Hello,

We make printed tins and small metal parts, and we want to sell a finished product of our own: a tin wind-up walking robot for adult collectors. It should feel like an old tin toy, with cold metal and printed pictures. We plan eight sets of artwork at 2,000 pieces each, so 16,000 a year. All eight must share one set of tools.

It stands 150 mm tall, to line up with figures our shops already carry. With its key in and its arms down it must fit a carton 100 mm wide and 55 mm deep inside. Please keep it under 120 g, because it ships by letter post.

From one full winding it should walk at least 0.35 m on a smooth table and run for at least 20 seconds. Our service desk stocks clock keys for a 3 mm square, so the winding square must be that size. People keep twisting once a spring is tight; allow 0.3 N m on the key for that. We would like it to last 1,000 full windings, indoors and dry.

Each arm should be posable by hand on its own and stay where it is put. No fingertip may reach the works inside. A sideways push of 10 N on one foot should not bend the leg.

We aim for a works cost of about 11 euros, tools apart. We run presses, lathes, mills, injection moulding and a paint and print shop. Nearby suppliers do castings, forgings, gears, springs, wire, heat treatment, sintered parts, rubber and plating. Our assemblers are used to small handwork.

Please send us a design we can tool from.

---

**Getting a step out of a spring**

The hard part is walking. The robot is 150 mm tall and stands on feet no longer than a 55 mm carton allows. I make the feet 45.7 mm long and 28.9 mm wide, with their centres 37.3 mm apart.

Legs that swing in turn are the obvious choice. But each foot's inner edge is then 18.6 − 14.5 = 4.1 mm short of the middle line, so the robot falls inward whenever a foot lifts. The feet would have to interlock, and the hips would need bearings. I keep the legs rigid and let a rod inside each one push down through the sole. The rods work in turn. Each lifts its side a little and shoves it forward, while the other foot stays down.

Each rod hangs on an eccentric of 1.5 mm throw. At mid stroke its tip is 0.5 mm above the table, so at the bottom it reaches 1.0 mm below the foot. A slot in the rod's head slides on a fixed rivet 32 mm from the crank.

That rivet can go below the crank or above it. Below, at the same distance, the tip swings only about 1.5 × 31/32 = 1.5 mm each way, and in the wrong direction for a spring wound clockwise, so I would need a reversing wheel. Above, it swings 1.5 × (32.3 + 63)/32.3 = 4.4 mm each way and walks forward. I put it above, which also saves a wheel and its cost. The tip is under the sole for about 8.3 mm of travel. With slip I estimate 7 mm of walking per crank turn.

A distance of 0.35 m therefore needs 50 crank turns. The spring gives 4.2 useful turns of the key:

- One gear stage of 48:10 gives 20 crank turns, or 0.14 m, which is too short.
- A second stage of 30:10 makes the ratio 14.4, which gives 60 turns and about 0.42 m.
- A third stage would leave 26/43.2 = 0.6 N mm at the crank near the end of the run, and the walk would stall.

What does the crank need? Taking a heavy robot of 106 g, the rod at x = 16 mm lifts it about the far foot's outer edge, 33 mm on the other side. That is 1.04 N × 33/49 = 0.7 N, or 1.05 N mm at the throw. The spring's last useful 26 N mm gives 26/14.4 = 1.8 N mm, and about 1.35 after losses. Lifting takes 1.05 of that and the forward shove the rest, so I expect the walk to end there.

The mainspring is a hardened strip 7.94 × 0.2 mm and 615 mm long. At 1400 MPa it gives 1400 × 7.94 × 0.2²/6 = 74 N mm when tight. It sits in a fixed cup 20.2 mm across. The first mesh carries 74/9.6 = 7.7 N, which suits stamped steel wheels of module 0.4 on brass pinions of ten teeth.

Unchecked, the train would race through its 60 turns. An air vane is no use at this speed. At 7.5 turns a second and 10 mm radius it moves at 0.5 m/s, and 2 cm² of vane feels about 0.00003 N. So a third gear pair drives a ten-pointed star, which rocks a weighted pallet. Its inertia should hold the crank near 2.5 turns a second, or 24 s for the run.

All shafts run in plain holes with 0.1 mm play, in two plates 0.46 mm thick and 18 mm apart. I allow 20 N for a push on the key. A brace bent from the right plate carries it to the torso wall.

**Winding, and twisting too far**

The arbor ends in the 3 mm square. A spring plate on the arbor has two tongues that click over six windows in the main wheel while winding, then push it while running. The key is folded from 1.21 mm DC01 and zinc plated. Two sides of its socket run unbroken into the wings, so the torque does not cross a seam. I estimate that it keeps no set at 0.34 N m. Those two sides cross the wings as a rib, which is plainer to look at than a flat wing but needs no further forming.

**A body that closes without heat**

The printed look calls for sheet decorated flat and then formed. Welding or soldering would burn the colours, so the sheets of the body are joined by tabs, folded over by hand. Casting in zinc with 1 mm walls would make the roughly 59 g of shells about 200 g. Sheet of 0.4 mm would bring the whole robot to about 128 g. DC01 at 0.25 mm keeps it under the limit.

Folded pieces (torso, base, leg channels) come from progressive dies with 0.2 mm inside bends. Domed ones (head, ears, cap, collar, feet, arms) are drawn in one or two hits, so they have open rims and round edges, and any holes are pierced afterwards. One tool each for foot, sole and leg channel serves both sides. One pinion serves three places, one train wheel two, and one shaft three. That is how I chase the 11 euros. Shafts, pillars and arbor are cold headed, and the eccentrics are turned in brass.

The legs take the 10 N push. At the hip it is 10 × 53 = 530 N mm, and across a leg 9 mm wide that makes a pull of 59 N. Tabs on the outer face alone would let the leg hinge. So the inner plates of both legs fold down from the waist floor in one piece with it, and an apron from each torso side hangs inside the leg and takes two 5 mm tabs.

A 1.5 mm rod carries both arms. It is held fast in the left wall, and a coil spring on each side presses its arm outward with 4.2 N. At a friction of 0.2 on radii of 1.3 and 1.1 mm that holds 2 N mm, against 0.6 for a raised arm.

**Putting it together**

There are no cables, and the only springs to buy are the mainspring and the two arm coils. The motor is built and run on its own, then lowered into the base. Leg channels, feet and soles follow. The head is tabbed to the cap and the cap to the torso, and this upper body comes down over the motor. Then come the arm plates and springs on the rod, whose end is pinched flat, the arm shells, and last the key. Repair means unbending tabs, which they will stand only a few times. I accept that for the clean outside.

**Against the brief**

- Height: 150 mm, met.
- Carton: 89.0 mm wide over key and right arm, against 100, and 45.7 mm deep over the feet with arms down, against 55. Met.
- Mass: estimated at 93 g, and 106 g on a heavy count. Both are under 120 g; to be weighed.
- Walk of 0.35 m and 20 s: estimated 0.42 m and 24 s, to be tested. If it runs too fast, the pallet needs a heavier bob. A slippery table will shorten it, and the steel rod tips may mark a soft one. That stays open: either you tell me that soft tables don't matter, or the rods must get rubber tips, which aren't in the model yet.
- Winding square: 3 mm, met. The body hole is 7.2 mm, so a spare key's shank must be slimmer than that. Please send me the shank size of the keys you stock before the hole is tooled.
- 0.3 N m on the key: to be tested, above all at the spring's two ends.
- 1,000 windings: to be tested.
- Arms: each turns alone and holds, met. The left one has 313 degrees, because it meets the key at both ends; with the key out it turns fully.
- Fingers: the ways in are the 7.2 mm key hole and the rod windows in the soles, 3 mm wide. An adult's fingertip is over 10 mm across and passes neither. Met.
- 10 N at the foot: estimated to hold 12 N, to be tested.
- Cost: not costed, so the 11 euros are not shown. That takes supplier prices and a timing of the hand folding, before any tool is ordered. The shared tools and the missing reversing wheel serve it.
- One set of tools for eight artworks: met, since only the print changes.

There is no stop lever, so it walks as soon as the key is let go.

design.py (build123d, millimetres) builds the pieces and their assembly, and ends with product, the parts list, where each made piece names the folder of its shop programs. Its other words: bodies: what moves as one, the first standing still; joins: how the copies of a body hold; joints: a tree, each at 0 in the pose drawn; stops: copies that meet at the end of a range; loops: pins that close a linkage; couples: gears, screws, belts and cables; followers: pushed along until they touch; springs: their two ends; order: each copy with the way it comes from, and how far; show: about six seconds of the product at work; comes_out: pulls right out; along: threaded on before the wire is fixed; pushed: stays until it is moved on; bends: pressed aside as the other moves; in_place: wound, tied or threaded where it sits; yearly: how many are made in a year; spec: the ratings, loads, sizes and flows of such a product; balances: it walks, flies, swims or balances. Part 1 of 2:

FILE: design.py
"""Tinplate clockwork robot, a pin walker. It faces +y, its key is on its left (-x), and all shafts run along x.

Pieces with tabs or riveted ends are drawn closed; closed=False gives them as they go to assembly.
"""
from functools import cache
from math import acos, asin, atan2, cos, degrees, dist, pi, radians, sin, sqrt, tan

from build123d import *


# Tinplate and its tabs
TIN = 0.25
BEND = 0.2  # inside radius of its folds
SLIP = 0.03  # between walls that nest
TAB_W, TAB_REACH = 3, 1.5
SLOT_SIDE, SLOT_END = 0.125, 0.15  # room round a tab in its slot

# Head
HEIGHT, CHIN_Z = 150, 114.3
CHIN_W, CHEEK_LEAN, CROWN_R, BROW_R, JAW_R = 29.6, 1.2, 46, 5, 3.4
HEAD_D, FACE_R, HEAD_EDGE_R = 25, 160, 2.8
SEAM_Y, SEAM_LAP, SEAM_TAB_RUN = -3, 1.5, 1.5
SEAM_TAB_HEIGHTS = (5.5, 27)
EAR_D, EAR_H, EAR_EDGE_R, EAR_HEIGHT = 12.8, 3.4, 1.3, 18
EAR_TAB_W, EAR_TAB_ANGLES = 2, (0, 90, 180)
NECK_W, NECK_D, NECK_CORNER_R, NECK_EDGE_R = 25.7, 20, 4, 1
THROAT_W, THROAT_D, THROAT_Y, TONGUE_W = 10, 5.5, 3, 4  # window that the collar's tongues fold into

# Torso
TORSO_W, BACK_Y, CHEST_Y, BREAST_Y = 46, -14, 14, 19.5
WAIST_Z, TORSO_TOP_Z, CAP_TOP_Z, BREAST_R = 56, 106, 110.3, 6
CAP_INSET, CAP_LIP, CAP_EDGE_R = 0.45, 0.3, 1.2
CAP_FLAT_W, CAP_FLAT_BACK, CAP_FLAT_CHEST = 27.5, -10.6, 9.3
LEDGE_W, LEDGE_L = 2.3, 18  # flanges under the cap
BACK_EDGE, BACK_EDGE_SHORT = 2.3, 0.9
SIDE_TAB_ZS, SIDE_TAB_REACH = (62, 81.5, 102), 1
WAIST_TAB_X = 9
LIP_H, LIP_SPLIT = 2.4, 0.5

# Legs and feet
LEG_IN, LEG_OUT, LEG_D, LEG_RELIEF = 14, TORSO_W / 2 + SLIP + TIN, 18, 0.6
HIP_LEDGE, APRON_W, APRON_H = 2, 16.6, 5.5  # a leg's ledges bear under the floor, and an apron of the torso's side laps inside the leg
HIP_TAB_W, HIP_TAB_Y, HIP_TAB_DROP = 5, 4.2, 2.8  # two tabs of each leg are tucked into that apron, and hold 12 N at the foot
FLAP_ZS, FLAP_W = ((6.6, 11.3), (16, 41.5)), 3.25
LEG_TAB_ZS, LEG_TAB_W, LEG_TAB_REACH = (13.65, 44), 4.2, 2
ANKLE_TAB_Y = 6.2
FOOT_X, FOOT_H = (LEG_IN + LEG_OUT) / 2, 6.5
HEEL, INSTEP, TOE = (8.7, -21.5), (14.6, 1.5), (7, 24.2)  # half width and y; the length
FOOT_CORNER_R, STEP_Z, STEP_W, FOOT_EDGE_R, STEP_ROOT_R = 3.2, 3.9, 1.4, 0.8, 0.5
SOLE_T, SOLE_TAB_AT = 0.3, 0.3  # its tabs stand this share of a side's length from the instep

# Arms
SHOULDER_Z, ARM_GAP, ARM_T, ARM_W = 101.5, 5.5, 6.8, 12
ARM_TOP, ARM_TOP_CHAMFER, UPPER_ARM, ELBOW_ANGLE = 7.3, 3.6, 15.5, 40
FOREARM = ((9, 6), (12.5, 4.9), (16.5, 6.8), (22.5, 6.8), (26.3, 3))  # cuff, wrist and hand: from the elbow, half width
ARM_CORNER_R, ARM_EDGE_R, HAND_TAPER, WRIST_R = 2.5, 1.7, 14, 8
PALM_R, PALM_DEPTH, PALM_EDGE_R = 7, 1.1, 2
ARM_RIM_H, ARM_RIM_GAP, ARM_RIM_R, ARM_RIM_BREAK, ARM_TAB_DROP = 2, 0.3, 0.4, 4, 7
ARM_RIM_BEVEL, ARM_NICK_W, ARM_NICK_DEPTH = 1, 1.4, 1.3
LEFT_ARM_ANGLE, RIGHT_ARM_ANGLE = 27, 8
LEFT_SWING = (-26.5, 286.5)  # it meets the key at both ends; with the key out it turns all round
AXLE_D = 1.5
AXLE_HEAD_D, AXLE_HEAD_H, AXLE_EYE_D = 3.4, 0.65, 1.75  # the left arm turns against this head
AXLE_FLAT_T, AXLE_FLAT_L = 0.6, 2.5  # the right arm against the other end, pinched flat from the sides by jaws that stop on its tip
AXLE_SEAT_D, AXLE_SEAT_L, AXLE_HOLE_D = 1.6, 7.5, 1.55  # a knurled seat in the left wall keeps the rod from turning
COIL_D, COIL_WIRE, COIL_TURNS = 2.5, 0.35, 6
COIL_FREE = 7.2  # presses with 4.2 N, so that friction holds 2 N mm against the 0.6 of a raised arm

# Key
KEY_T, KEY_BEND, KEY_SEAM, KEY_ANGLE = 1.21, 0.65, 0.1, -15
KEY_X, KEY_RELIEF, KEY_RELIEF_R = -13.5, 1.3, 0.6  # the socket's two upper sides end at a round relief for the folder
KEY_NECK_W, KEY_NECK_X, WING_X, WING_Y, WING_R, KEY_BRIDGE_X = 7, 22, 34, 11.8, 6.2, 37
KEY_HOLE_D = 7.2  # 0.45 round the socket's corners

# Motor frame
PLAY, END_PLAY, FLOAT = 0.1, 0.15, 0.25  # FLOAT at each end of a headed shaft outlasts the scatter of its length
PRESS = 0.03  # the seat of each pinion and of the pallet is knurled 0.1 higher still, but drawn smooth
PLATE_T, PLATE_BEND, PLATE_RELIEF, PLATE_X = 0.46, 0.35, 0.7, 9
PLATE_BACK, PLATE_FRONT, PLATE_TOP, PLATE_CORNER_R, PLATE_TAB_YS = -13.2, 15.8, 89.5, 2.5, (-6, 8)
BRACE_W, BRACE_RISE = 6, 2.6  # lanced from the right plate just above the arbor, it takes the push on the key to the torso's wall
PILLARS, PILLAR_D, PILLAR_END_D, PILLAR_HEAD_D, PILLAR_HEAD_H = ((-10.5, 86.8), (13, 86.8), (13.2, 58.4)), 2.5, 1.7, 2.5, 0.4
CUP_D, CUP_H, CUP_T, CUP_EDGE_R, CUP_EYE_D = 20.2, 9.1, 0.3, 0.9, 5.6
CUP_TAB_W, CUP_TAB_ANGLES, CUP_SLIT = 2.5, (10, 100, 205, 310), (-2, -0.2)

# Mainspring, arbor and ratchet
STRIP_W, STRIP_T, SPRING_TURNS, SPRING_HOOK_R, SPRING_TAIL = 7.938, 0.2, 15, 0.9, 1.5  # 615 long, it fills 43% of the cup's free ring
SPRING_STRAIN = 0.0068  # all along the strip when it is wound tight, 1400 MPa: its free form is the set that tight winding leaves
SPRING_EYE, SPRING_TIP = 2.2, 70  # its square eye lies this angle from its tip, in a first coil that hugs the arbor
ARBOR = (-3, 75)
SQUARE, SQUARE_L, SQUARE_D, SQUARE_TIP_D, SQUARE_TIP_L = 3, 8, 3.75, 1.9, 1.4  # clock key square 3; its point finds a key that is 0.6 aside
ARBOR_D, ARBOR_TAIL_D, ARBOR_PIVOT_D, COLLAR_D, COLLAR_L = 4.4, 3, 2, 6.8, 1.2
HOOK_D, HOOK_H, HOOK_LEAN = 1.6, 0.5, 20  # struck up from the arbor, and undercut toward the pull of the spring's eye
RATCHET_SQUARE, ARBOR_HEAD_D, ARBOR_HEAD_H = 3.5, 4.6, 0.3
RATCHET_T, RATCHET_BEND, RATCHET_LIFT, RATCHET_HUB_D, CLICK_FREE = 0.2, 1.2, 0.7, 6.6, 1.5
CLICK_R, CLICK_W, CLICK_ROOT, CLICK_L, CLICK_ANGLE, CLICK_BAR_W, CLICK_WINDOWS, CLICK_WINDOW_W = 5, 1.8, -4, 5.3, 12, 1.6, 6, 2.4
CLICK_RELIEF, CLICK_CORNER_R, RATCHET_CORNER_R = 1.4, 2.4, 0.4  # the slot beside each tongue runs past its root to a round end, so that it flexes without a notch

# Gear train and governor
MODULE, PRESSURE_ANGLE, SHIFT, BACKLASH = 0.4, 20, 0.4, 0.06
MAIN_TEETH, WHEEL_TEETH, PINION_TEETH = 48, 30, 10
MAIN_T, WHEEL_T = 0.76, 0.61
PINION_L, WHEEL_BORE, WHEEL_PRESS, PINION_HEAD_D, PINION_HEAD_H = 3.8, 4, 0.08, 4.6, 0.3
SECOND_WHEEL_X = 4.7
BORE, PIVOT_D, PIVOT_L = 2, 1.4, 1.5
SHOULDER_D, SEAT_L, JOURNAL_D = 2.5, 3, 1.9  # each shaft steps down from a shoulder, so that a bore meets no knurl but its own
CRANK = (1, 63.5)
STAR_POINTS, STAR_D, STAR_ROOT_D, STAR_LAND = 10, 9.8, 7.2, 4
PALLET_T, PALLET_RISE, PALLET_SPAN, PALLET_TIP_R, PALLET_POINT, PALLET_FACE = 1.21, 7.9, 90, 4.5, 80, 1.5
PALLET_HUB_D, PALLET_BOB_D, PALLET_BOB_RISE = 5, 6.6, 4.6

# Walking gear
THROW, SHEAVE_D, FLANGE_D, FLANGE_T, BOSS_L = 1.5, 6.4, 7.8, 0.6, 1.4
CRANK_FLAT, CRANK_PRESS, ECCENTRIC_PILOT_D, ECCENTRIC_MOUTH_D = 0.4, 0.05, 1.4, 2.6  # the flats are square to the throws, which sets these 180 apart
ROD_X, ROD_T, ROD_W, ROD_EYE_D, ROD_HEAD_W, ROD_CLEAR = 15.6, 0.61, 3, 8.8, 5.4, 0.5
WASHER_T = 0.76
GUIDE = (8, 95)  # above the crank, so that a spring wound clockwise walks the robot forward; each rod passes in front of the arbor
GUIDE_D, GUIDE_HEAD_D, GUIDE_HEAD_H, RIVET_D, RIVET_HEAD_D, RIVET_HEAD_H = 2.6, 4.4, 0.8, 1.8, 3.2, 0.5
BRACKET_X, BRACKET_W = 15, 6  # each motor plate reaches out and up to carry its guide rivet
ROD_WINDOW_L, ROD_GUIDE_SIDE, ROD_WINDOW_SIDE = 14, 0.35, 1.2  # a rod never leaves the slot in its foot's top, which aims it at the sole's window

# Worked out
SIDE = TORSO_W / 2
SHAFT_D, SPIGOT_D = BORE + PRESS, WHEEL_BORE + WHEEL_PRESS
HEAD_H, NECK_H = HEIGHT - CHIN_Z, CHIN_Z - CAP_TOP_Z
CHEST_ANGLE = degrees(atan2(BREAST_Y - CHEST_Y, SIDE))
ARM_X = SIDE + ARM_GAP
FIRST_CENTRES, CENTRES = MODULE * (MAIN_TEETH + PINION_TEETH) / 2, MODULE * (WHEEL_TEETH + PINION_TEETH) / 2
ARBOR_ANGLE = KEY_ANGLE + 45
SPRING_X = -PLATE_X + FLOAT
COLLAR_X = -PLATE_X + CUP_H + FLOAT
MAIN_X = COLLAR_X + COLLAR_L
RATCHET_X = MAIN_X + MAIN_T + RATCHET_LIFT
SHAFT_END = PLATE_X - FLOAT
CRANK_WHEEL_X = SHAFT_END - PINION_HEAD_H - WHEEL_T
SEAT_X, SECOND_SEAT_X, ESCAPE_WHEEL_X = CRANK_WHEEL_X - PINION_L, SECOND_WHEEL_X - PINION_L, SHAFT_END - PINION_L
SHEAVE_X, FLANGE_X = ROD_X - PLAY, ROD_X + ROD_T + END_PLAY
WASHER_X, CRANK_END = SHEAVE_X - WASHER_T, FLANGE_X + FLANGE_T + BOSS_L
ROD_TO_GUIDE, ROD_L = dist(CRANK, GUIDE), CRANK[1] - ROD_CLEAR
X, Y, Z = Vector(1, 0, 0), Vector(0, 1, 0), Vector(0, 0, 1)
LOW = (Align.CENTER, Align.CENTER, Align.MIN)


def polar(r, angle, centre=(0, 0)):
    return centre[0] + r * cos(radians(angle)), centre[1] + r * sin(radians(angle))


def bearing(a, b):
    return degrees(atan2(b[1] - a[1], b[0] - a[0]))


SPAN = dist(ARBOR, CRANK)
SECOND = polar(FIRST_CENTRES, bearing(ARBOR, CRANK) - degrees(acos((SPAN**2 + FIRST_CENTRES**2 - CENTRES**2) / (2 * SPAN * FIRST_CENTRES))), ARBOR)
ESCAPE = polar(CENTRES, 0, CRANK)
PALLET = polar(PALLET_RISE, 90, ESCAPE)


# Features of sheet metal. A seat is (root, out, over): the middle of a tab's root on the face that it folds toward,
# the way it leaves the sheet, and the way it is folded.
@cache
def bent_strip(width, straight, length, t, r, angle, corner):
    ahead = Vector(polar(1, 90 - angle))
    with BuildPart() as strip:
        with BuildSketch():
            if straight:
                Rectangle(t, straight, align=(Align.MAX, Align.MIN))
            inner, outer = ([polar(radius, 180 - angle * k / 2, (r, straight)) for k in range(3)] for radius in (r, r + t))
            with BuildLine():
                if angle:
                    ThreePointArc(*inner)
                    ThreePointArc(*outer)
                Line(inner[0], outer[0])
                Polyline(inner[2], Vector(inner[2]) + ahead * length, Vector(outer[2]) + ahead * length, outer[2])
            make_face()
        extrude(amount=width / 2, both=True, dir=Z)
        if corner:
            tips = [e for e in strip.edges() if abs(e.length - t) < 1e-4 and abs((e.center() - Vector(inner[2])).dot(ahead) - length) < 1e-4]
            fillet(tips, corner)
    return strip.part


def flange(seat, width, straight, length, t=TIN, r=BEND, angle=90, corner=0.5):
    """A strip that runs straight out of the seat, bends through angle and goes on for length."""
    root, out, over = (Vector(v) for v in seat)
    return Plane(root, x_dir=over, z_dir=over.cross(out)) * bent_strip(width, straight, length, t, r, angle, corner)


def tab(seat, closed, width=TAB_W, grip=TIN, reach=TAB_REACH, t=TIN, r=BEND, angle=90):
    """A tab that is folded over what lies within grip of its root, or still stands straight."""
    if closed:
        return flange(seat, width, grip - r, reach, t, r, angle)
    return flange(seat, width, 0, grip - r + radians(angle) * (r + t / 2) + reach, t, r, 0)


def slot(seat, width=TAB_W, t=TIN, grip=TIN, behind=SLOT_SIDE, ahead=SLOT_SIDE, deep=0.3):
    """The room for the tab of a seat in the sheet that it passes."""
    root, out, over = (Vector(v) for v in seat)
    with BuildPart() as room:
        with Locations((-t - behind, 0, -deep)):
            Box(behind + t + ahead, width + 2 * SLOT_END, grip + 2 * deep, align=(Align.MIN, Align.CENTER, Align.MIN))
    return Plane(root, x_dir=over, z_dir=out) * room.part


def fold_slot(seat, t=TIN):
    """A slot that runs right through the fold beside it."""
    return slot(seat, behind=1, deep=BEND + 0.1, t=t)


def moved(seats, place):
    """Seats of one piece as another piece sees them."""
    turn = Location((0, 0, 0), place.orientation)
    return [((place * Pos(root)).position, (turn * Pos(out)).position, (turn * Pos(over)).position) for root, out, over in seats]


def rounded(points, radius, inset=0):
    """A polygon with round corners, drawn in by inset."""
    with BuildSketch() as plan:
        Polygon(*points, align=None)
        fillet(plan.vertices(), radius)
        if inset:
            offset(amount=-inset)
    return plan.sketch


def both_sides(half):
    return [*half, *((-x, y) for x, y in reversed(half) if x)]


# Head. Its shells lie with x across, y up from the chin and z toward the face or the back of the head.
def cheek(side, height, inset=0):
    """A point on the side of the head, and the way out there."""
    out = Vector(side * cos(radians(CHEEK_LEAN)), -sin(radians(CHEEK_LEAN)))
    return Vector(side * (CHIN_W / 2 + height * tan(radians(CHEEK_LEAN))), height) - out * inset, out


def head_form(inset, rim):
    with BuildPart() as form:
        with BuildSketch(Plane.XY.offset(rim)) as plan:
            Polygon(*both_sides([(CHIN_W / 2, 0), tuple(cheek(1, HEAD_H + 1)[0])[:2]]), align=None)
            with Locations((0, HEAD_H - CROWN_R)):
                Circle(CROWN_R, mode=Mode.INTERSECT)
            fillet(plan.vertices().group_by(Axis.Y)[-1], BROW_R)
            fillet(plan.vertices().group_by(Axis.Y)[0], JAW_R)
            if inset:
                offset(amount=-inset)
        extrude(amount=HEAD_D)
        with Locations((0, HEAD_H / 2, HEAD_D / 2 - FACE_R)):
            Sphere(FACE_R - inset, rotation=(0, 90, 0), mode=Mode.INTERSECT)
        fillet(form.faces().filter_by(GeomType.SPHERE)[0].edges(), HEAD_EDGE_R - inset)
    return form.part


def head_front_form(inset):
    return head_form(inset, SEAM_Y)


def head_back_form(inset):
    return head_form(TIN + SLIP + inset, -SEAM_Y - SEAM_LAP)


def ear_place(side):
    point, out = cheek(side, EAR_HEIGHT)
    return Plane(point, x_dir=Z.cross(out), z_dir=out).location


def round_seats(diameter, t, angles):
    """Tabs on the rim of a round cup that is open toward -z."""
    return [(Vector(polar(diameter / 2 - t - SLIP, a)), -Z, Vector(polar(-1, a))) for a in angles]


EAR_SEATS = round_seats(EAR_D, TIN, EAR_TAB_ANGLES)
SEAM_SEATS = [(point + Z * SEAM_Y, -Z, -out) for point, out in (cheek(s, h, TIN) for s in (-1, 1) for h in SEAM_TAB_HEIGHTS)]
NECK_SEATS = [(way * s * (size / 2 - TIN), -Z, way * -s) for way, size in ((X, NECK_W), (Y, NECK_D)) for s in (-1, 1)]
HEAD_FRONT = Plane((0, 0, CHIN_Z), x_dir=-X, z_dir=Y).location
HEAD_BACK = Plane((0, 0, CHIN_Z), x_dir=X, z_dir=-Y).location


def head_front_holes():
    with BuildPart() as throat:
        with Locations((0, 0, THROAT_Y)):
            Box(THROAT_W, 4 * TIN, THROAT_D)
    return [throat.part, *(slot(seat, EAR_TAB_W) for side in (-1, 1) for seat in moved(EAR_SEATS, ear_place(side)))]


def make_head_front(closed=True):
    with BuildPart() as shell:
        add(head_front_form(0))
        add(head_front_form(TIN), mode=Mode.SUBTRACT)
        add([tab(seat, closed, grip=SEAM_TAB_RUN, reach=1) for seat in SEAM_SEATS])
        add(head_front_holes(), mode=Mode.SUBTRACT)
    return shell.part


def head_back_holes():
    tucks = [(root + out * SEAM_TAB_RUN, over, -out) for root, out, over in SEAM_SEATS]
    return [slot(seat, ahead=BEND) for seat in moved(tucks, HEAD_BACK.inverse() * HEAD_FRONT)]


def make_head_back():
    with BuildPart() as shell:
        add(head_back_form(0))
        add(head_back_form(TIN), mode=Mode.SUBTRACT)
        add(head_back_holes(), mode=Mode.SUBTRACT)
    return shell.part


def cup_form(diameter, height, edge, inset):
    with BuildPart() as form:
        Cylinder(diameter / 2 - inset, height - inset, align=LOW)
        fillet(form.edges().sort_by(Axis.Z)[-1], edge - inset)
    return form.part


def ear_form(inset):
    return cup_form(EAR_D, EAR_H, EAR_EDGE_R, inset)


def make_ear(closed=True):
    with BuildPart() as ear:
        add(ear_form(0))
        add(ear_form(TIN), mode=Mode.SUBTRACT)
        add([tab(seat, closed, EAR_TAB_W) for seat in EAR_SEATS])
    return ear.part


def neck_form(inset):
    with BuildPart() as form:
        with BuildSketch():
            RectangleRounded(NECK_W - 2 * inset, NECK_D - 2 * inset, NECK_CORNER_R - inset)
        extrude(amount=NECK_H - inset)
        fillet(form.edges().group_by(Axis.Z)[-1], NECK_EDGE_R - inset)
    return form.part


def make_neck(closed=True):
    wrap = TIN / 2 + SLIP
    with BuildPart() as neck:
        add(neck_form(0))
        add(neck_form(TIN), mode=Mode.SUBTRACT)
        with Locations((0, THROAT_Y, NECK_H)):
            Box(THROAT_W, THROAT_D, 4 * TIN, mode=Mode.SUBTRACT)
        add([tab(((s * THROAT_W / 2, THROAT_Y, NECK_H), X * -s, Z), closed, TONGUE_W, wrap, r=wrap, angle=180) for s in (-1, 1)])
        add([tab(seat, closed) for seat in NECK_SEATS])
    return neck.part


# Torso. Its pieces have their origin on the middle line, at the waist or on the torso's top.
def torso_plan(inset=0, side=SIDE, back=BACK_Y, chest=CHEST_Y):
    slope, drop = tan(radians(CHEST_ANGLE)), inset / cos(radians(CHEST_ANGLE))
    return both_sides([(side - inset, back + inset), (side - inset, chest + inset * slope - drop), (0, chest + side * slope - drop)])


def chest_point(x, inset, z):
    """A point on a face of the chest, and the way out there."""
    out = Vector(polar(1, 90 - CHEST_ANGLE * x / abs(x)))
    return Vector(x, BREAST_Y - abs(x) * tan(radians(CHEST_ANGLE)), z) - out * inset, out


def front_walls(inset, z):
    """The middles of the two sides and the two faces of the chest."""
    return [*((Vector(s * (SIDE - inset), 0, z), X * s) for s in (-1, 1)), *(chest_point(s * SIDE / 2, inset, z) for s in (-1, 1))]


WALL_H = TORSO_TOP_Z - WAIST_Z
CAP_FRONT_SEATS = [(point, -Z, -out) for point, out in front_walls(CAP_INSET + TIN, 0)]
CAP_BACK_SEATS = [(Vector(s * SIDE / 2, BACK_Y + CAP_INSET + TIN), -Z, Y) for s in (-1, 1)]
SIDE_SEATS = [(Vector(s * (SIDE - TIN), BACK_Y + TIN, z - WAIST_Z), -Y, X * -s) for s in (-1, 1) for z in SIDE_TAB_ZS]
CHEST_SEATS = [(point, -Z, -out) for point, out in (chest_point(s * WAIST_TAB_X, TIN, 0) for s in (-1, 1))]
BACK_SEATS = [(Vector(s * WAIST_TAB_X, BACK_Y + TIN), -Z, Y) for s in (-1, 1)]


def torso_outline(inset=0, back=BACK_Y):
    with BuildSketch() as plan:
        Polygon(*torso_plan(inset, back=back), align=None)
        fillet(plan.vertices().sort_by(Axis.Y)[-1], BREAST_R - inset)
        fillet(plan.vertices().sort_by(Axis.Y)[:4], BEND + TIN - inset)
    return plan.sketch


def cap_form(inset):
    """Five facets and a lip, grown by the edge radius from a sharp core."""
    rim, flat = torso_plan(CAP_INSET + CAP_EDGE_R), torso_plan(0, CAP_FLAT_W / 2, CAP_FLAT_BACK, CAP_FLAT_CHEST)
    with BuildPart() as form:
        for plan, z in ((rim, -CAP_EDGE_R), (rim, CAP_LIP), (flat, CAP_TOP_Z - TORSO_TOP_Z - CAP_EDGE_R)):
            with BuildSketch(Plane.XY.offset(z)):
                Polygon(*plan, align=None)
        loft(ruled=True)
        offset(amount=CAP_EDGE_R - inset)
        split(bisect_by=Plane.XY)
    return form.part


def cap_holes():
    return [slot(seat) for seat in moved(NECK_SEATS, Pos(Z=CAP_TOP_Z - TORSO_TOP_Z))]


def make_cap(closed=True):
    with BuildPart() as cap:
        add(cap_form(0))
        add(cap_form(TIN), mode=Mode.SUBTRACT)
        add([tab(seat, closed) for seat in CAP_FRONT_SEATS + CAP_BACK_SEATS])
        add(cap_holes(), mode=Mode.SUBTRACT)
    return cap.part


def make_torso_front(closed=True):
    top = WALL_H - TIN - BEND
    with BuildPart() as front:
        with BuildSketch() as plan:
            for inset, mode in ((0, Mode.ADD), (TIN, Mode.SUBTRACT)):
                add(torso_outline(inset, BACK_Y - 2), mode=mode)
            split(bisect_by=Plane((0, BACK_Y + TIN, 0), z_dir=Y))
        extrude(amount=top)
        add([flange((point, Z, -out), LEDGE_L, 0, LEDGE_W) for point, out in front_walls(TIN, top)])
        add([tab(seat, closed, reach=SIDE_TAB_REACH) for seat in SIDE_SEATS] + [tab(seat, closed) for seat in CHEST_SEATS])
        add([flange(((s * (SIDE - TIN), 0, 0), -Z, X * -s), APRON_W, 0, APRON_H, angle=0, corner=2) for s in (-1, 1)])
        with Locations(*((s * SIDE, e * HIP_TAB_Y, TIN - BEND / 2 - HIP_TAB_DROP) for s in (-1, 1) for e in (-1, 1))):  # the legs' tabs swing in here
            Box(4 * TIN, HIP_TAB_W + 2 * SLOT_END, TAB_REACH + 2 * BEND + TIN, align=LOW, mode=Mode.SUBTRACT)
        add([fold_slot(seat) for seat in moved(CAP_FRONT_SEATS, Pos(Z=WALL_H))], mode=Mode.SUBTRACT)
        with BuildSketch(Plane.YZ):
            with Locations((0, SHOULDER_Z - WAIST_Z)):
                Circle(AXLE_HOLE_D / 2)
        extrude(amount=TORSO_W, both=True, mode=Mode.SUBTRACT)
        with BuildSketch(Plane.YZ):
            with Locations((ARBOR[0], ARBOR[1] - WAIST_Z)):
                Circle(KEY_HOLE_D / 2)
        extrude(amount=-TORSO_W, mode=Mode.SUBTRACT)
    return front.part


def make_torso_back(closed=True):
    top, inner = WALL_H - TIN - BEND, BACK_Y + TIN
    with BuildPart() as back:
        with Locations((0, BACK_Y + TIN / 2, 0)):
            Box(TORSO_W, TIN, top, align=LOW)
        add([flange(((s * SIDE, inner, (top + BACK_EDGE_SHORT) / 2), X * s, Y), top - BACK_EDGE_SHORT, 0, BACK_EDGE) for s in (-1, 1)])
        add(flange(((0, inner, top), Z, Y), TORSO_W - 2, 0, LEDGE_W))
        add([tab(seat, closed) for seat in BACK_SEATS])
        add([fold_slot(seat) for seat in SIDE_SEATS + moved(CAP_BACK_SEATS, Pos(Z=WALL_H))], mode=Mode.SUBTRACT)
    return back.part


# Base and legs
LEG_H = WAIST_Z - FOOT_H


def plate_place(side):
    """Both motor plates lie with their x forward and their y up."""
    return Plane.YZ.offset(PLATE_X if side > 0 else -PLATE_X - PLATE_T).location


def plate_seats(side):
    return [(Vector(y, WAIST_Z, 0 if side > 0 else PLATE_T), -Y, Z * -side) for y in PLATE_TAB_YS]


def make_base(closed=True):
    """The torso's floor, with the inner plates of both legs folded down from it."""
    hip, plate_w = LEG_IN - BEND, LEG_D - 2 * (TIN + SLOT_SIDE)
    with BuildPart() as base:
        with BuildSketch():
            add(rounded(torso_plan(), BEND + TIN))
            with Locations(*((s * (hip - LEG_RELIEF + SIDE / 2), 0) for s in (-1, 1))):
                RectangleRounded(SIDE, LEG_D + 2 * BEND, TIN, mode=Mode.SUBTRACT)
        extrude(amount=-TIN)
        lips, plates, flaps, tabs = [flange(((0, BACK_Y, 0), -Y, Z), 2 * hip, 0, LIP_H - BEND, corner=0.8)], [], [], []
        for s in (-1, 1):
            point, out = chest_point(s * (hip + LIP_SPLIT) / 2, 0, 0)
            lips.append(flange((point, out, Z), (hip - LIP_SPLIT) / cos(radians(CHEST_ANGLE)), 0, LIP_H - BEND, corner=0.8))
            plates.append(flange(((s * (hip - LEG_RELIEF), 0, -TIN), X * s, -Z), plate_w, LEG_RELIEF, LEG_H - TIN - BEND, corner=0))
            for e in (-1, 1):
                for low, high in FLAP_ZS:
                    root = (s * (LEG_IN + TIN), e * plate_w / 2, (low + high) / 2 - WAIST_Z)
                    flaps.append(flange((root, Y * e, X * s), high - low, (LEG_D - plate_w) / 2, FLAP_W, corner=0.8))
                tabs.append(tab(((s * LEG_IN, e * ANKLE_TAB_Y, -LEG_H), -Z, X * -s), closed))
        add(lips + plates + flaps + tabs)
        motor = [slot(seat, t=PLATE_T) for s in (-1, 1) for seat in moved(plate_seats(s), Pos(Z=-WAIST_Z) * plate_place(s))]
        add(motor + [fold_slot(seat) for seat in CHEST_SEATS + BACK_SEATS], mode=Mode.SUBTRACT)
    return base.part


def make_leg(closed=True):
    """The outer channel of a leg, open toward -x, standing on the middle of its foot."""
    half, web, top = (LEG_OUT - LEG_IN) / 2, LEG_D - 2 * (TIN + BEND), LEG_H - 2 * TIN - BEND
    wall, hips = 2 * half - 2 * TIN - BEND, [(half - TIN, e * HIP_TAB_Y, LEG_H - HIP_TAB_DROP) for e in (-1, 1)]
    with BuildPart() as leg:
        with Locations((half - TIN / 2, 0, 0)):
            Box(TIN, web, top, align=LOW)
        with Locations(*hips):
            Box(4 * TIN, HIP_TAB_W + 2 * LEG_RELIEF, HIP_TAB_DROP, align=LOW, mode=Mode.SUBTRACT)
        add([tab((root, Z, -X), closed, HIP_TAB_W) for root in hips])
        for e in (-1, 1):
            add(flange(((half - TIN, e * web / 2, top / 2), Y * e, -X), top, 0, wall, corner=0))
            add(flange((((wall - LEG_RELIEF) / 2 + TIN - half, e * LEG_D / 2, top), Z, Y * e), wall - LEG_RELIEF, 0, HIP_LEDGE))
            add([tab(((TIN - half, e * (LEG_D / 2 - TIN), z - FOOT_H), -X, Y * -e), closed, LEG_TAB_W, reach=LEG_TAB_REACH) for z in LEG_TAB_ZS])
            add(tab(((half, e * ANKLE_TAB_Y, 0), -Z, X), closed))
    return leg.part


FOOT_PLAN = both_sides([HEEL, INSTEP, TOE])
FOOT_RIM_Z = TIN + SOLE_T
ROD_WINDOW_X = ROD_X + ROD_T / 2 - FOOT_X


def sole_seats():
    seats = []
    for a, b, along in zip(FOOT_PLAN, FOOT_PLAN[1:] + FOOT_PLAN[:1], (1 - SOLE_TAB_AT, SOLE_TAB_AT, 0.5) * 2):
        edge = Vector(b) - Vector(a)
        inward = Z.cross(edge).normalized()
        seats.append((Vector(a) + edge * along + inward * TIN + Z * FOOT_RIM_Z, -Z, inward))
    return seats


def foot_form(inset):
    with BuildPart() as form:
        extrude(Pos(Z=FOOT_RIM_Z) * rounded(FOOT_PLAN, FOOT_CORNER_R, inset), STEP_Z - inset - FOOT_RIM_Z)
        fillet(form.edges().group_by(Axis.Z)[-1], FOOT_EDGE_R - inset)
        extrude(Pos(Z=FOOT_RIM_Z) * rounded(FOOT_PLAN, FOOT_CORNER_R, STEP_W + inset), FOOT_H - inset - FOOT_RIM_Z)
        fillet(form.edges().group_by(Axis.Z)[-1], FOOT_EDGE_R - inset)
        ledge = form.faces().filter_by(Plane.XY).sort_by(Axis.Z)[1]
        fillet(ledge.inner_wires()[0].edges(), STEP_ROOT_R + inset)
    return form.part


def foot_holes():
    half = (LEG_OUT - LEG_IN) / 2
    with BuildPart() as guides:  # for the walking rod of either side
        with BuildSketch(Plane.XY.offset(FOOT_H)):
            with Locations((ROD_WINDOW_X, CRANK[0]), (-ROD_WINDOW_X, CRANK[0])):
                RectangleRounded(ROD_T + 2 * ROD_GUIDE_SIDE, ROD_WINDOW_L, 0.5)
        extrude(amount=2 * TIN, both=True)
    return [*guides.part.solids(), *(slot(((s * half, e * ANKLE_TAB_Y, FOOT_H), -Z, X * s)) for s in (-1, 1) for e in (-1, 1))]


def make_foot(closed=True):
    with BuildPart() as foot:
        add(foot_form(0))
        add(foot_form(TIN), mode=Mode.SUBTRACT)
        add([tab(seat, closed, grip=SOLE_T) for seat in sole_seats()])
        add(foot_holes(), mode=Mode.SUBTRACT)
    return foot.part


def make_sole():
    with BuildPart() as sole:
        with BuildSketch(Plane.XY.offset(TIN)):
            add(rounded(FOOT_PLAN, FOOT_CORNER_R))
            with Locations((ROD_WINDOW_X, CRANK[0])):
                RectangleRounded(ROD_T + 2 * ROD_WINDOW_SIDE, ROD_WINDOW_L, 0.5, mode=Mode.SUBTRACT)
        extrude(amount=SOLE_T)
        add([slot(seat, grip=SOLE_T) for seat in sole_seats()], mode=Mode.SUBTRACT)
    return sole.part


# Arms. The right one lies with x forward, y up from the shoulder and z outward; the left one is its mirror image.
FOREARM_PLANE = Plane((0, -UPPER_ARM, 0), x_dir=polar(1, ELBOW_ANGLE - 90), z_dir=Z)
PALM_AT = (FOREARM[2][0] + FOREARM[3][0]) / 2


def arm_plan():
    def edge(s):
        shoulder = [(s * (ARM_W / 2 - ARM_TOP_CHAMFER), ARM_TOP), (s * ARM_W / 2, ARM_TOP - ARM_TOP_CHAMFER)]
        elbow = (s * ARM_W / 2, s * ARM_W / 2 * tan(radians(ELBOW_ANGLE / 2)) - UPPER_ARM)
        return [*shoulder, elbow, *(tuple(FOREARM_PLANE.from_local_coords((along, s * half)))[:2] for along, half in FOREARM)]

    return edge(-1) + edge(1)[::-1]


def arm_seats():
    upper = [(Vector(s * (ARM_W / 2 - TIN), -ARM_TAB_DROP, TIN), -Z, X * -s) for s in (-1, 1)]
    hand = [(Vector(PALM_AT, s * (FOREARM[2][1] - TIN), TIN), -Z, Y * -s) for s in (-1, 1)]
    return upper + moved(hand, FOREARM_PLANE.location)


@cache
def arm_form(inset):
    wrist, taper = FOREARM[1][0], radians(HAND_TAPER)
    with BuildPart() as form:
        extrude(Pos(Z=TIN) * rounded(arm_plan(), ARM_CORNER_R, inset), ARM_T)
        with BuildSketch(FOREARM_PLANE * Plane.XZ.location) as side:
            knee = (wrist - inset * tan(taper / 2), ARM_T - inset)
            Polygon((-40, -5), (40, -5), polar(30, -HAND_TAPER, knee), knee, (-40, knee[1]), align=None)
            fillet(side.vertices().sort_by_distance(knee)[0], WRIST_R - inset)
        extrude(amount=40, both=True, mode=Mode.INTERSECT)
        back = [f for f in form.faces() if f.normal_at().Z > 0.5]
        fillet([e for f in back for e in f.edges() if sum(e in g.edges() for g in back) == 1], ARM_EDGE_R - inset)
        with Locations(FOREARM_PLANE * Pos(PALM_AT, 0, ARM_T - (PALM_AT - wrist) * tan(taper)) * Rot(0, HAND_TAPER, 0) * Pos(Z=PALM_R - PALM_DEPTH)):
            Sphere(PALM_R + inset, mode=Mode.SUBTRACT)
        fillet(max(form.edges(Select.LAST), key=lambda e: e.length), PALM_EDGE_R - inset)
    return form.part


@cache
def make_right_arm(closed=True):
    with BuildPart() as arm:
        add(arm_form(0))
        add(arm_form(TIN), mode=Mode.SUBTRACT)
        add([tab(seat, closed) for seat in arm_seats()])
    return arm.part


def make_left_arm(closed=True):
    return mirror(make_right_arm(closed), Plane.XY)


def arm_plate_form(inset):
    with BuildPart() as form:
        extrude(Pos(Z=inset) * rounded(arm_plan(), ARM_CORNER_R, inset - TIN - ARM_RIM_GAP), ARM_RIM_H - inset)
        fillet(form.edges().group_by(Axis.Z)[0], ARM_RIM_R + TIN - inset)
    return form.part


def rim_nick(point, inward, wide, narrow, depth):
    """A notch with sloping ends in the rim of the arm's plate."""
    with BuildPart() as nick:
        with BuildSketch(Plane((point.X, point.Y, ARM_RIM_H), x_dir=Z.cross(inward), z_dir=inward)):
            Polygon(*both_sides([(narrow / 2, -depth), (wide / 2, 0), (wide / 2, 1)]), align=None)
        extrude(amount=1.5, both=True)
    return nick.part


def arm_plate_notches():
    """The rim is broken at each tab, and nicked at the elbow and at the corners of the finger tips."""
    plan, gap = [Vector(p) for p in arm_plan()], ARM_RIM_BREAK + 2 * SLOT_END
    notches = [slot(seat, ARM_RIM_BREAK, behind=1, deep=ARM_RIM_H) + rim_nick(seat[0], seat[2], gap + 2 * ARM_RIM_BEVEL, gap, ARM_NICK_DEPTH) for seat in arm_seats()]
    for k in (2, 7, -8, -3):
        inward = Z.cross((plan[k] - plan[k - 1]).normalized() + (plan[k + 1] - plan[k]).normalized()).normalized()
        notches.append(rim_nick(plan[k], inward, ARM_NICK_W, TIN, ARM_NICK_DEPTH))
    return notches


@cache
def make_right_arm_plate():
    with BuildPart() as plate:
        add(arm_plate_form(0))
        add(arm_plate_form(TIN), mode=Mode.SUBTRACT)
        add(arm_plate_notches(), mode=Mode.SUBTRACT)
        Hole(AXLE_EYE_D / 2)
    return plate.part


def make_left_arm_plate():
    return mirror(make_right_arm_plate(), Plane.XY)


def turned(steps):
    """A round piece along z, from rows of (diameter, from, to)."""
    with BuildPart() as piece:
        with BuildSketch(Plane.XZ):
            Polygon((0, steps[0][1]), *((d / 2, z) for d, *ends in steps for z in ends), (0, steps[-1][2]), align=None)
        revolve(axis=Axis.Z)
    return piece.part


def end_edges(piece, *ends):
    return [e for end in ends for e in piece.edges().filter_by(GeomType.CIRCLE).group_by(Axis.Z)[end]]


def shank_for(head_d, head_h, shank_d):
    """The length of shank that is upset into a head."""
    return head_h * (head_d / shank_d) ** 2


def make_shoulder_rod(closed=True):
    end = ARM_X + TIN
    seat = AXLE_SEAT_L - end
    with BuildPart() as rod:
        add(turned([(AXLE_HEAD_D, -end - AXLE_HEAD_H, -end), (AXLE_SEAT_D, -end, seat), (AXLE_D, seat, end if closed else end + AXLE_FLAT_L)]))
        if closed:
            with BuildSketch(Plane.XY.offset(end)):
                SlotCenterToCenter(pi / 4 * (AXLE_D**2 - AXLE_FLAT_T**2) / AXLE_FLAT_T, AXLE_FLAT_T, rotation=90)
            extrude(amount=AXLE_FLAT_L)
        fillet(end_edges(rod, 0) + rod.edges().group_by(Axis.Z)[-1], 0.2)
    return rod.part


def make_shoulder_spring():
    with BuildPart() as spring:
        Cylinder(COIL_D / 2, ARM_GAP, align=LOW)
        Cylinder(COIL_D / 2 - COIL_WIRE, ARM_GAP, align=LOW, mode=Mode.SUBTRACT)
    return spring.part


# Key. It lies along x from the mouth of its socket, a square on its corner whose seam is on top.
KEY_BORE, SOCKET_L = SQUARE + PLAY, KEY_NECK_X - KEY_RELIEF / 2


def socket_section(inset):
    with BuildSketch() as section:
        Rectangle(KEY_BORE + 2 * (KEY_T - inset), KEY_BORE + 2 * (KEY_T - inset), rotation=45)
        fillet(section.vertices().sort_by(Axis.Y)[:3], KEY_BEND + KEY_T - inset)
    return section.sketch


def rib_section(inset):
    """All that lies above the lower (0) or upper face of the wings, and of the socket's two lower sides between them."""
    corner, level = (KEY_BORE / 2 + KEY_T - inset) * sqrt(2), (KEY_BEND + KEY_T / 2) * (1 - sqrt(2)) - KEY_T / 2 + inset
    with BuildSketch() as section:
        Polygon(*both_sides([(0, -corner), (corner + level, level), (2 * WING_Y, level), (2 * WING_Y, KEY_BORE)]), align=None)
        fillet(section.vertices().sort_by_distance((0, level))[:3].sort_by(Axis.Y)[1:], KEY_BEND + inset)
        fillet(section.vertices().sort_by(Axis.Y)[0], KEY_BEND + KEY_T - inset)
    return section.sketch


def wing_plan():
    root, wing = (KEY_NECK_X, KEY_NECK_W / 2), (WING_X, WING_Y)
    touch = polar(WING_R, bearing(root, wing) + degrees(asin(WING_R / dist(root, wing))) + 90, wing)
    half = [(SOCKET_L, KEY_NECK_W / 2), root, touch, wing, (KEY_BRIDGE_X, WING_Y)]
    with BuildSketch() as plan:
        Polygon(*((x, -y) for x, y in half), *reversed(half), align=None)
        with Locations(wing, (WING_X, -WING_Y)):
            Circle(WING_R)
        fillet(plan.vertices().filter_by_position(Axis.X, KEY_BRIDGE_X - SLIP, KEY_BRIDGE_X + SLIP), KEY_T / 2)
    return plan.sketch


def make_key():
    # The socket's two lower sides run on unbroken into the wings. The folder cannot fade them out, so they cross the wings as a rib
    with BuildPart() as key:
        extrude(wing_plan(), KEY_NECK_W, both=True)
        with BuildSketch(Plane.YZ):
            add(rib_section(0))
            add(rib_section(KEY_T), mode=Mode.SUBTRACT)
        extrude(amount=WING_X + 2 * WING_R, mode=Mode.INTERSECT)
        with BuildSketch(Plane.YZ):
            add(socket_section(0))
            add(socket_section(KEY_T), mode=Mode.SUBTRACT)
            with Locations(Pos(0, KEY_BORE / sqrt(2) - KEY_SEAM) * Rot(Z=45)):
                Rectangle(KEY_BORE, KEY_BORE, align=Align.MIN, mode=Mode.SUBTRACT)
        extrude(amount=SOCKET_L)
        with BuildSketch(*(Plane(Pos(X=SOCKET_L) * Rot(X=angle)) for angle in (45, 135))):
            with Locations((0, KEY_BORE / 2 - KEY_BEND - SLIP)):
                RectangleRounded(KEY_RELIEF, KEY_NECK_W, KEY_RELIEF_R, align=(Align.CENTER, Align.MIN))
        extrude(amount=KEY_NECK_W, both=True, mode=Mode.SUBTRACT)
    return key.part


# Motor. Its pieces lie with x forward, y up and z along the shafts; none of it is seen from outside
CUP_SEATS = round_seats(CUP_D, CUP_T, CUP_TAB_ANGLES)


def motor_plate(side, closed):
    face, out = PLATE_T if side > 0 else 0, Z * side
    brace_root, fold_x = ARBOR[1] + BRACE_RISE, PLATE_X + PLATE_T + PLATE_BEND
    with BuildPart() as plate:
        with BuildSketch() as plan:
            Polygon((PLATE_BACK, WAIST_Z), (PLATE_FRONT, WAIST_Z), (PLATE_FRONT, PLATE_TOP), (PLATE_BACK, PLATE_TOP), align=None)
            fillet(plan.vertices(), PLATE_CORNER_R)
            arbor = ARBOR_PIVOT_D if side > 0 else ARBOR_D
            for places, d in (([ARBOR], arbor), ([CRANK], JOURNAL_D), ([SECOND, ESCAPE, PALLET], PIVOT_D), (PILLARS, PILLAR_END_D)):
                with Locations(*places):
                    Circle((d + PLAY) / 2, mode=Mode.SUBTRACT)
            if side > 0:
                with Locations((ARBOR[0], brace_root)):
                    Rectangle(BRACE_W + 2 * PLATE_RELIEF, PLATE_TOP - ARBOR[1], align=(Align.CENTER, Align.MIN), mode=Mode.SUBTRACT)
        extrude(amount=PLATE_T)
        add([tab(seat, closed, grip=PLATE_BEND, t=PLATE_T, r=PLATE_BEND) for seat in plate_seats(side)])
        run, knee = BRACKET_X - PLATE_BEND - fold_x, PLATE_TOP + PLATE_BEND + PLATE_T
        rise = GUIDE[1] + BRACKET_W / 2 - knee - PLATE_BEND
        add(flange(((GUIDE[0], PLATE_TOP, face), Y, out), BRACKET_W, 0, run, PLATE_T, PLATE_BEND, corner=0))
        add(flange((Vector(GUIDE[0], knee, face) + out * (PLATE_BEND + run), out, Y), BRACKET_W, 0, rise, PLATE_T, PLATE_BEND, corner=2))
        with BuildSketch():
            with Locations(GUIDE):
                Circle((RIVET_D + PLAY) / 2)
        extrude(amount=SIDE, both=True, mode=Mode.SUBTRACT)
        if side > 0:
            add(flange(((ARBOR[0], brace_root, face), Y, out), BRACE_W, 0, SIDE - TIN - SLIP - fold_x, PLATE_T, PLATE_BEND))
        else:
            add([slot(seat, CUP_TAB_W, CUP_T, PLATE_T) for seat in moved(CUP_SEATS, Pos(*ARBOR, PLATE_T) * Rot(Z=ARBOR_ANGLE))], mode=Mode.SUBTRACT)
    return plate.part


def make_left_plate(closed=True):
    return motor_plate(-1, closed)


def make_right_plate(closed=True):
    return motor_plate(1, closed)

def make_pillar(closed=True):
    face = PLATE_X + PLATE_T
    if closed:
        end = [(PILLAR_END_D, PLATE_X, face), (PILLAR_HEAD_D, face, face + PILLAR_HEAD_H)]
    else:
        end = [(PILLAR_END_D, PLATE_X, face + shank_for(PILLAR_HEAD_D, PILLAR_HEAD_H, PILLAR_END_D))]
    with BuildPart() as pillar:
        add(turned([*((d, -b, -a) for d, a, b in reversed(end)), (PILLAR_D, -PLATE_X, PLATE_X), *end]))
        fillet(end_edges(pillar, 0, -1), 0.2)
    return pillar.part


def spring_cup_form(inset):
    return cup_form(CUP_D, CUP_H, CUP_EDGE_R, inset)


def spring_cup_holes():
    with BuildPart() as eye:
        with Locations((0, 0, CUP_H)):
            Cylinder(CUP_EYE_D / 2, 4 * CUP_T)
    with BuildPart() as slit:
        with Locations((CUP_D / 2, sum(CUP_SLIT) / 2, -1)):
            Box(2, CUP_SLIT[1] - CUP_SLIT[0], CUP_H - CUP_EDGE_R + 1, align=LOW)
    return [eye.part, slit.part]


def make_spring_cup(closed=True):
    with BuildPart() as cup:
        add(spring_cup_form(0))
        add(spring_cup_form(CUP_T), mode=Mode.SUBTRACT)
        add([tab(seat, closed, CUP_TAB_W, PLATE_T, t=CUP_T) for seat in CUP_SEATS])
        add(spring_cup_holes(), mode=Mode.SUBTRACT)
    return cup.part


SPRING_FIRST_R, SPRING_OUTER_R = (ARBOR_D + STRIP_T) / 2 + SLIP / 2, CUP_D / 2 - CUP_T - STRIP_T / 2 - SLIP
SPRING_SECOND_R = (ARBOR_D + STRIP_T) / 2 + HOOK_H + PLAY  # where it passes over the hook
HOOK_Z = SPRING_X + STRIP_W / 2


def mainspring_arcs():
    """Radius and angle, clockwise, of the first coil, of each half coil after it, and of the hook round the cup's slit."""
    step = (SPRING_OUTER_R - SPRING_SECOND_R) / (2 * SPRING_TURNS)
    radii = [SPRING_FIRST_R, *(SPRING_SECOND_R + k * step for k in range(2 * SPRING_TURNS + 1))]
    return [(SPRING_FIRST_R, SPRING_TIP), (SPRING_FIRST_R, 180), *(((a + b) / 2, 180) for a, b in zip(radii, radii[1:])), (SPRING_HOOK_R, -180)]


def make_mainspring():
    # Run down, 5.5 turns from tight; its coils are spaced evenly
    with BuildPart() as spring:
        with BuildSketch():
            with BuildLine():
                ends = []
                for s in (-1, 1):
                    point, way = polar(SPRING_FIRST_R + s * STRIP_T / 2, SPRING_TIP), polar(1, SPRING_TIP - 90)
                    ends.append(point)
                    for r, angle in mainspring_arcs():
                        run = JernArc(point, way, r + s * STRIP_T / 2 * angle / abs(angle), -angle)
                        point, way = run @ 1, run % 1
                    ends.append(Line(point, point + way * SPRING_TAIL) @ 1)
                Line(ends[0], ends[2])
                Line(ends[1], ends[3])
            make_face()
        extrude(amount=STRIP_W, dir=Z)
        with Locations((0, 0, STRIP_W / 2)):
            Box(SPRING_FIRST_R + STRIP_T / 2 + SLIP, SPRING_EYE, SPRING_EYE, align=(Align.MIN, Align.CENTER, Align.CENTER), mode=Mode.SUBTRACT)
    return spring.part


def arbor_square_end(closed):
    """The square for the ratchet spring is longer by what is staked over it."""
    head, square = ((ARBOR_HEAD_D**2 - ARBOR_TAIL_D**2) * pi / 4, RATCHET_SQUARE**2 - ARBOR_TAIL_D**2 * pi / 4)
    return RATCHET_X + RATCHET_T + (0 if closed else ARBOR_HEAD_H * head / square)


def arbor_blank(closed):
    square_end = arbor_square_end(closed)
    with BuildPart() as blank:
        add(turned([(SQUARE_D, KEY_X - SQUARE_L + SQUARE_TIP_L, KEY_X), (ARBOR_D, KEY_X, COLLAR_X), (COLLAR_D, COLLAR_X, MAIN_X),
                    (ARBOR_D, MAIN_X, square_end), (ARBOR_TAIL_D, square_end, SHAFT_END), (ARBOR_PIVOT_D, SHAFT_END, SHAFT_END + PIVOT_L)]))
        chamfer(end_edges(blank, -1), 0.3)
        with Locations((0, 0, KEY_X - SQUARE_L)):
            Cone(SQUARE_TIP_D / 2, SQUARE_D / 2, SQUARE_TIP_L, align=LOW)
    return blank.part


def arbor_hook():
    """The hook, and the pit behind it that its metal comes from."""
    root = Vector(ARBOR_D / 2, (SPRING_EYE - HOOK_D) / 2 - HOOK_H * tan(radians(HOOK_LEAN)) / 2, HOOK_Z)
    with BuildPart() as hook:
        with BuildSketch(Plane.YZ.offset(root.X)):
            with Locations((root.Y, root.Z)):
                Circle(HOOK_D / 2)
        extrude(amount=2 * HOOK_H, dir=Vector(polar(1, HOOK_LEAN)), both=True)
        with Locations((0, 0, HOOK_Z)):
            Cylinder(ARBOR_D / 2 + HOOK_H, STRIP_W, mode=Mode.INTERSECT)
    with BuildPart() as pit:
        with BuildSketch(Plane.XY.offset(HOOK_Z)):
            back = root.Y - HOOK_D / 2 - HOOK_H
            Polygon((ARBOR_D / 2, back), (ARBOR_D / 2 - 3 * HOOK_H, back), (ARBOR_D / 2 - 3 * HOOK_H, -ARBOR_D / 2), (ARBOR_D / 2, -ARBOR_D / 2), align=None)
        extrude(amount=HOOK_D / 2, both=True)
    return hook.part, pit.part


def make_arbor(closed=True):
    square_end = arbor_square_end(closed)
    with BuildPart() as arbor:
        add(arbor_blank(closed))
        for square, low, high in ((SQUARE, KEY_X - SQUARE_L, KEY_X), (RATCHET_SQUARE, RATCHET_X, square_end)):
            with BuildSketch(Plane.XY.offset(low)):
                Circle(ARBOR_D)
                Rectangle(square, square, mode=Mode.SUBTRACT)
            extrude(amount=high - low, mode=Mode.SUBTRACT)
        if closed:
            hook, pit = arbor_hook()
            add(pit, mode=Mode.SUBTRACT)
            add(hook)
            add(turned([(ARBOR_HEAD_D, square_end, square_end + ARBOR_HEAD_H)]))
    return arbor.part


def click_ends():
    """Where a tongue of the ratchet spring meets the main wheel's face, and where its tip stands."""
    slope = radians(CLICK_ANGLE)
    start, sunk = CLICK_ROOT + RATCHET_BEND * sin(slope), RATCHET_BEND * (1 - cos(slope))
    return start + (RATCHET_LIFT - sunk) / tan(slope), start + CLICK_L * cos(slope) + RATCHET_T * sin(slope)


def make_ratchet_spring():
    hub, inner, outer = RATCHET_HUB_D / 2, CLICK_R - CLICK_W / 2, CLICK_R + CLICK_W / 2
    back = CLICK_ROOT - CLICK_RELIEF - CLICK_BAR_W
    with BuildPart() as ratchet:
        with BuildSketch() as plan:
            Circle(hub)
            with PolarLocations(0, 2):
                Polygon((0, back), (outer, back), (outer, CLICK_ROOT), (hub, CLICK_ROOT), (hub, 0), (0, 0), align=None)
                with Locations(((hub + inner) / 2, CLICK_ROOT)):
                    SlotOverall(2 * CLICK_RELIEF, inner - hub, rotation=90, mode=Mode.SUBTRACT)
            fillet(plan.vertices().sort_by_distance((0, 0))[-2:], CLICK_CORNER_R)
            fillet(plan.vertices().filter_by_position(Axis.X, -SLIP, SLIP), RATCHET_CORNER_R)
            mirror(about=Plane.YZ, mode=Mode.REPLACE)
            RectangleRounded(RATCHET_SQUARE + SLIP, RATCHET_SQUARE + SLIP, 0.5, mode=Mode.SUBTRACT)
        extrude(amount=RATCHET_T)
        add([flange(((-s * CLICK_R, s * CLICK_ROOT, 0), Y * s, -Z), CLICK_W, 0, CLICK_L, RATCHET_T, RATCHET_BEND, CLICK_ANGLE, 0.2) for s in (-1, 1)])
    return ratchet.part


def gear(teeth, shift):
    """Involute teeth, the first on +x."""
    pressure, pitch = radians(PRESSURE_ANGLE), MODULE * teeth / 2
    base, root, tip = pitch * cos(pressure), pitch - MODULE * (1.25 - shift), pitch + MODULE * (1 + shift)
    radii = [max(base, root) + (tip - max(base, root)) * f for f in (0, 0.25, 0.6, 1)]

    def half(r):
        roll = acos(min(1, base / r))
        return degrees((pi / 2 + 2 * shift * tan(pressure) - BACKLASH / MODULE) / teeth + tan(pressure) - pressure - tan(roll) + roll)

    with BuildLine() as tooth:
        for s in (-1, 1):
            Spline(*(polar(r, s * half(r)) for r in radii))
            if base > root:
                Line(polar(root, s * half(root)), polar(base, s * half(base)))
        ThreePointArc(polar(tip, -half(tip)), (tip, 0), polar(tip, half(tip)))
        ThreePointArc(polar(root, half(root)), polar(root, 180 / teeth), polar(root, 360 / teeth - half(root)))
    return Face(Wire([edge.rotate(Axis.Z, 360 * k / teeth) for k in range(teeth) for edge in tooth.edges()]))


def make_main_wheel():
    heel, tip = click_ends()
    with BuildPart() as wheel:
        with BuildSketch():
            add(gear(MAIN_TEETH, -SHIFT))
            Circle((ARBOR_D + PLAY) / 2, mode=Mode.SUBTRACT)
            with PolarLocations(0, CLICK_WINDOWS):
                with Locations((-CLICK_R, (heel + tip) / 2)):
                    RectangleRounded(CLICK_WINDOW_W, tip - heel + SLIP, 0.4, mode=Mode.SUBTRACT)
        extrude(amount=MAIN_T, dir=Z)
    return wheel.part


def make_train_wheel():
    with BuildPart() as wheel:
        with BuildSketch():
            add(gear(WHEEL_TEETH, -SHIFT))
            Circle(WHEEL_BORE / 2, mode=Mode.SUBTRACT)
        extrude(amount=WHEEL_T, dir=Z)
    return wheel.part


def spigot_length(closed):
    return WHEEL_T + PINION_HEAD_H * (1 if closed else 1.2)


def make_pinion(closed=True):
    """Its teeth are turned down to a spigot from z = 0, are pressed into the wheel there, and are riveted over."""
    rows = [(MODULE * (PINION_TEETH + 4), -PINION_L, 0), (SPIGOT_D, 0, WHEEL_T if closed else spigot_length(closed))]
    with BuildPart() as pinion:
        with BuildSketch(Plane.XY.offset(-PINION_L)):
            add(gear(PINION_TEETH, SHIFT))
            Circle(BORE / 2, mode=Mode.SUBTRACT)
        extrude(amount=PINION_L + spigot_length(closed), dir=Z)
        add(turned(rows + [(PINION_HEAD_D, WHEEL_T, spigot_length(closed))] * closed), mode=Mode.INTERSECT)
    return pinion.part


def make_escape_wheel():
    pitch = 360 / STAR_POINTS
    corners = ((STAR_D, -STAR_LAND / 2), (STAR_D, STAR_LAND / 2), (STAR_ROOT_D, (pitch - STAR_LAND) / 2), (STAR_ROOT_D, (pitch + STAR_LAND) / 2))
    with BuildPart() as star:
        with BuildSketch():
            Polygon(*(polar(d / 2, 90 + k * pitch + a) for k in range(STAR_POINTS) for d, a in corners), align=None)
            Circle(WHEEL_BORE / 2, mode=Mode.SUBTRACT)
        extrude(amount=WHEEL_T)
    return star.part


def make_pallet():
    """An anchor over two and a half teeth of the star, with a bob whose inertia sets the pace."""
    way = 90 - PALLET_SPAN / 2
    point = polar(PALLET_TIP_R, way, (0, -PALLET_RISE))
    outer, inner = (polar(PALLET_FACE, way + s * PALLET_POINT / 2, point) for s in (-1, 1))
    hub = PALLET_HUB_D / 2
    with BuildPart() as pallet:
        with BuildSketch():
            Polygon(*both_sides([(0, -hub), (hub, -hub), inner, point, outer, (outer[0], -hub), (hub, 0), (hub, PALLET_BOB_RISE)]), align=None)
            with Locations((0, PALLET_BOB_RISE)):
                Circle(PALLET_BOB_D / 2)
            Circle(BORE / 2, mode=Mode.SUBTRACT)
        extrude(amount=PALLET_T, dir=Z)
    return pallet.part


def make_train_shaft():
    """The escape pinion or the pallet stops on its upper shoulder; turned end for end, it takes the second pinion on the other."""
    def end(seat):
        return [(SHAFT_D, seat, seat + SEAT_L), (JOURNAL_D, seat + SEAT_L, SHAFT_END), (PIVOT_D, SHAFT_END, SHAFT_END + PIVOT_L)]

    with BuildPart() as shaft:
        add(turned([*((d, -b, -a) for d, a, b in reversed(end(SECOND_SEAT_X))), (SHOULDER_D, -SECOND_SEAT_X, SEAT_X), *end(SEAT_X)]))
        fillet(end_edges(shaft, 0, -1), 0.3)
    return shaft.part


def crank_section(play):
    """An end of the crankshaft with its flat, grown by play."""
    with BuildSketch() as section:
        Circle((JOURNAL_D + play) / 2)
        split(bisect_by=Plane((0, (JOURNAL_D + play) / 2 - CRANK_FLAT, 0), z_dir=-Y))
    return section.sketch


def crankshaft_blank():
    with BuildPart() as blank:
        add(turned([(JOURNAL_D, -CRANK_END, -SHAFT_END), (SHOULDER_D, -SHAFT_END, SEAT_X), (SHAFT_D, SEAT_X, SEAT_X + SEAT_L), (JOURNAL_D, SEAT_X + SEAT_L, CRANK_END)]))
        chamfer(end_edges(blank, 0, -1), 0.3)
    return blank.part


def make_crankshaft():
    """It floats between the plates on its shoulder and its pinion. Washers and eccentrics stop where its flats end, flush with its tips."""
    with BuildPart() as shaft:
        add(crankshaft_blank())
        with Locations(*((0, JOURNAL_D / 2 - CRANK_FLAT, s * (WASHER_X + CRANK_END) / 2) for s in (-1, 1))):
            Box(JOURNAL_D, JOURNAL_D, CRANK_END - WASHER_X, align=(Align.CENTER, Align.MIN, Align.CENTER), mode=Mode.SUBTRACT)
    return shaft.part


def make_eccentric():
    with BuildPart() as eccentric:
        add(turned([(SHEAVE_D, SHEAVE_X, FLANGE_X), (FLANGE_D, FLANGE_X, FLANGE_X + FLANGE_T), (SHEAVE_D, FLANGE_X + FLANGE_T, CRANK_END)]))
        chamfer(end_edges(eccentric, 0, -1), PLAY)
        with Locations(Pos(THROW, -CRANK_FLAT / 2, SHEAVE_X) * Rot(X=180)):
            CounterSinkHole(ECCENTRIC_PILOT_D / 2, ECCENTRIC_MOUTH_D / 2, counter_sink_angle=90)
        extrude(Pos(THROW, 0, SHEAVE_X) * crank_section(-CRANK_PRESS), CRANK_END - SHEAVE_X, dir=Z, mode=Mode.SUBTRACT)
    return eccentric.part


def make_washer():
    with BuildPart() as washer:
        with BuildSketch():
            Circle(FLANGE_D / 2)
            add(Pos(THROW, 0) * crank_section(PLAY / 2), mode=Mode.SUBTRACT)
        extrude(amount=WASHER_T)
    return washer.part


def make_walking_rod():
    """Its eye rides on the eccentric, its head slides on the guide rivet, and it walks on its tip."""
    stroke = 2 * THROW + 0.6
    with BuildPart() as rod:
        with BuildSketch():
            SlotCenterPoint((0, (ROD_W / 2 - ROD_L) / 2), (0, 0), ROD_W)
            Circle(ROD_EYE_D / 2)
            with Locations(Rot(Z=bearing(CRANK, GUIDE))):
                Rectangle(ROD_TO_GUIDE, ROD_W, align=(Align.MIN, Align.CENTER))
                with Locations((ROD_TO_GUIDE, 0)):
                    SlotCenterToCenter(stroke, ROD_HEAD_W)
                    SlotCenterToCenter(stroke, GUIDE_D + END_PLAY, mode=Mode.SUBTRACT)
            Circle((SHEAVE_D + END_PLAY) / 2, mode=Mode.SUBTRACT)
        extrude(amount=ROD_T)
    return rod.part


def make_guide_rivet(closed=True):
    plate = BRACKET_X + PLATE_T
    if closed:
        tail = [(RIVET_HEAD_D, BRACKET_X - RIVET_HEAD_H, BRACKET_X), (RIVET_D, BRACKET_X, plate)]
    else:
        tail = [(RIVET_D, BRACKET_X - shank_for(RIVET_HEAD_D, RIVET_HEAD_H, RIVET_D), plate)]
    with BuildPart() as rivet:
        add(turned([*tail, (GUIDE_D, plate, FLANGE_X), (GUIDE_HEAD_D, FLANGE_X, FLANGE_X + GUIDE_HEAD_H)]))
        fillet(end_edges(rivet, 0, -1), 0.3)
    return rivet.part
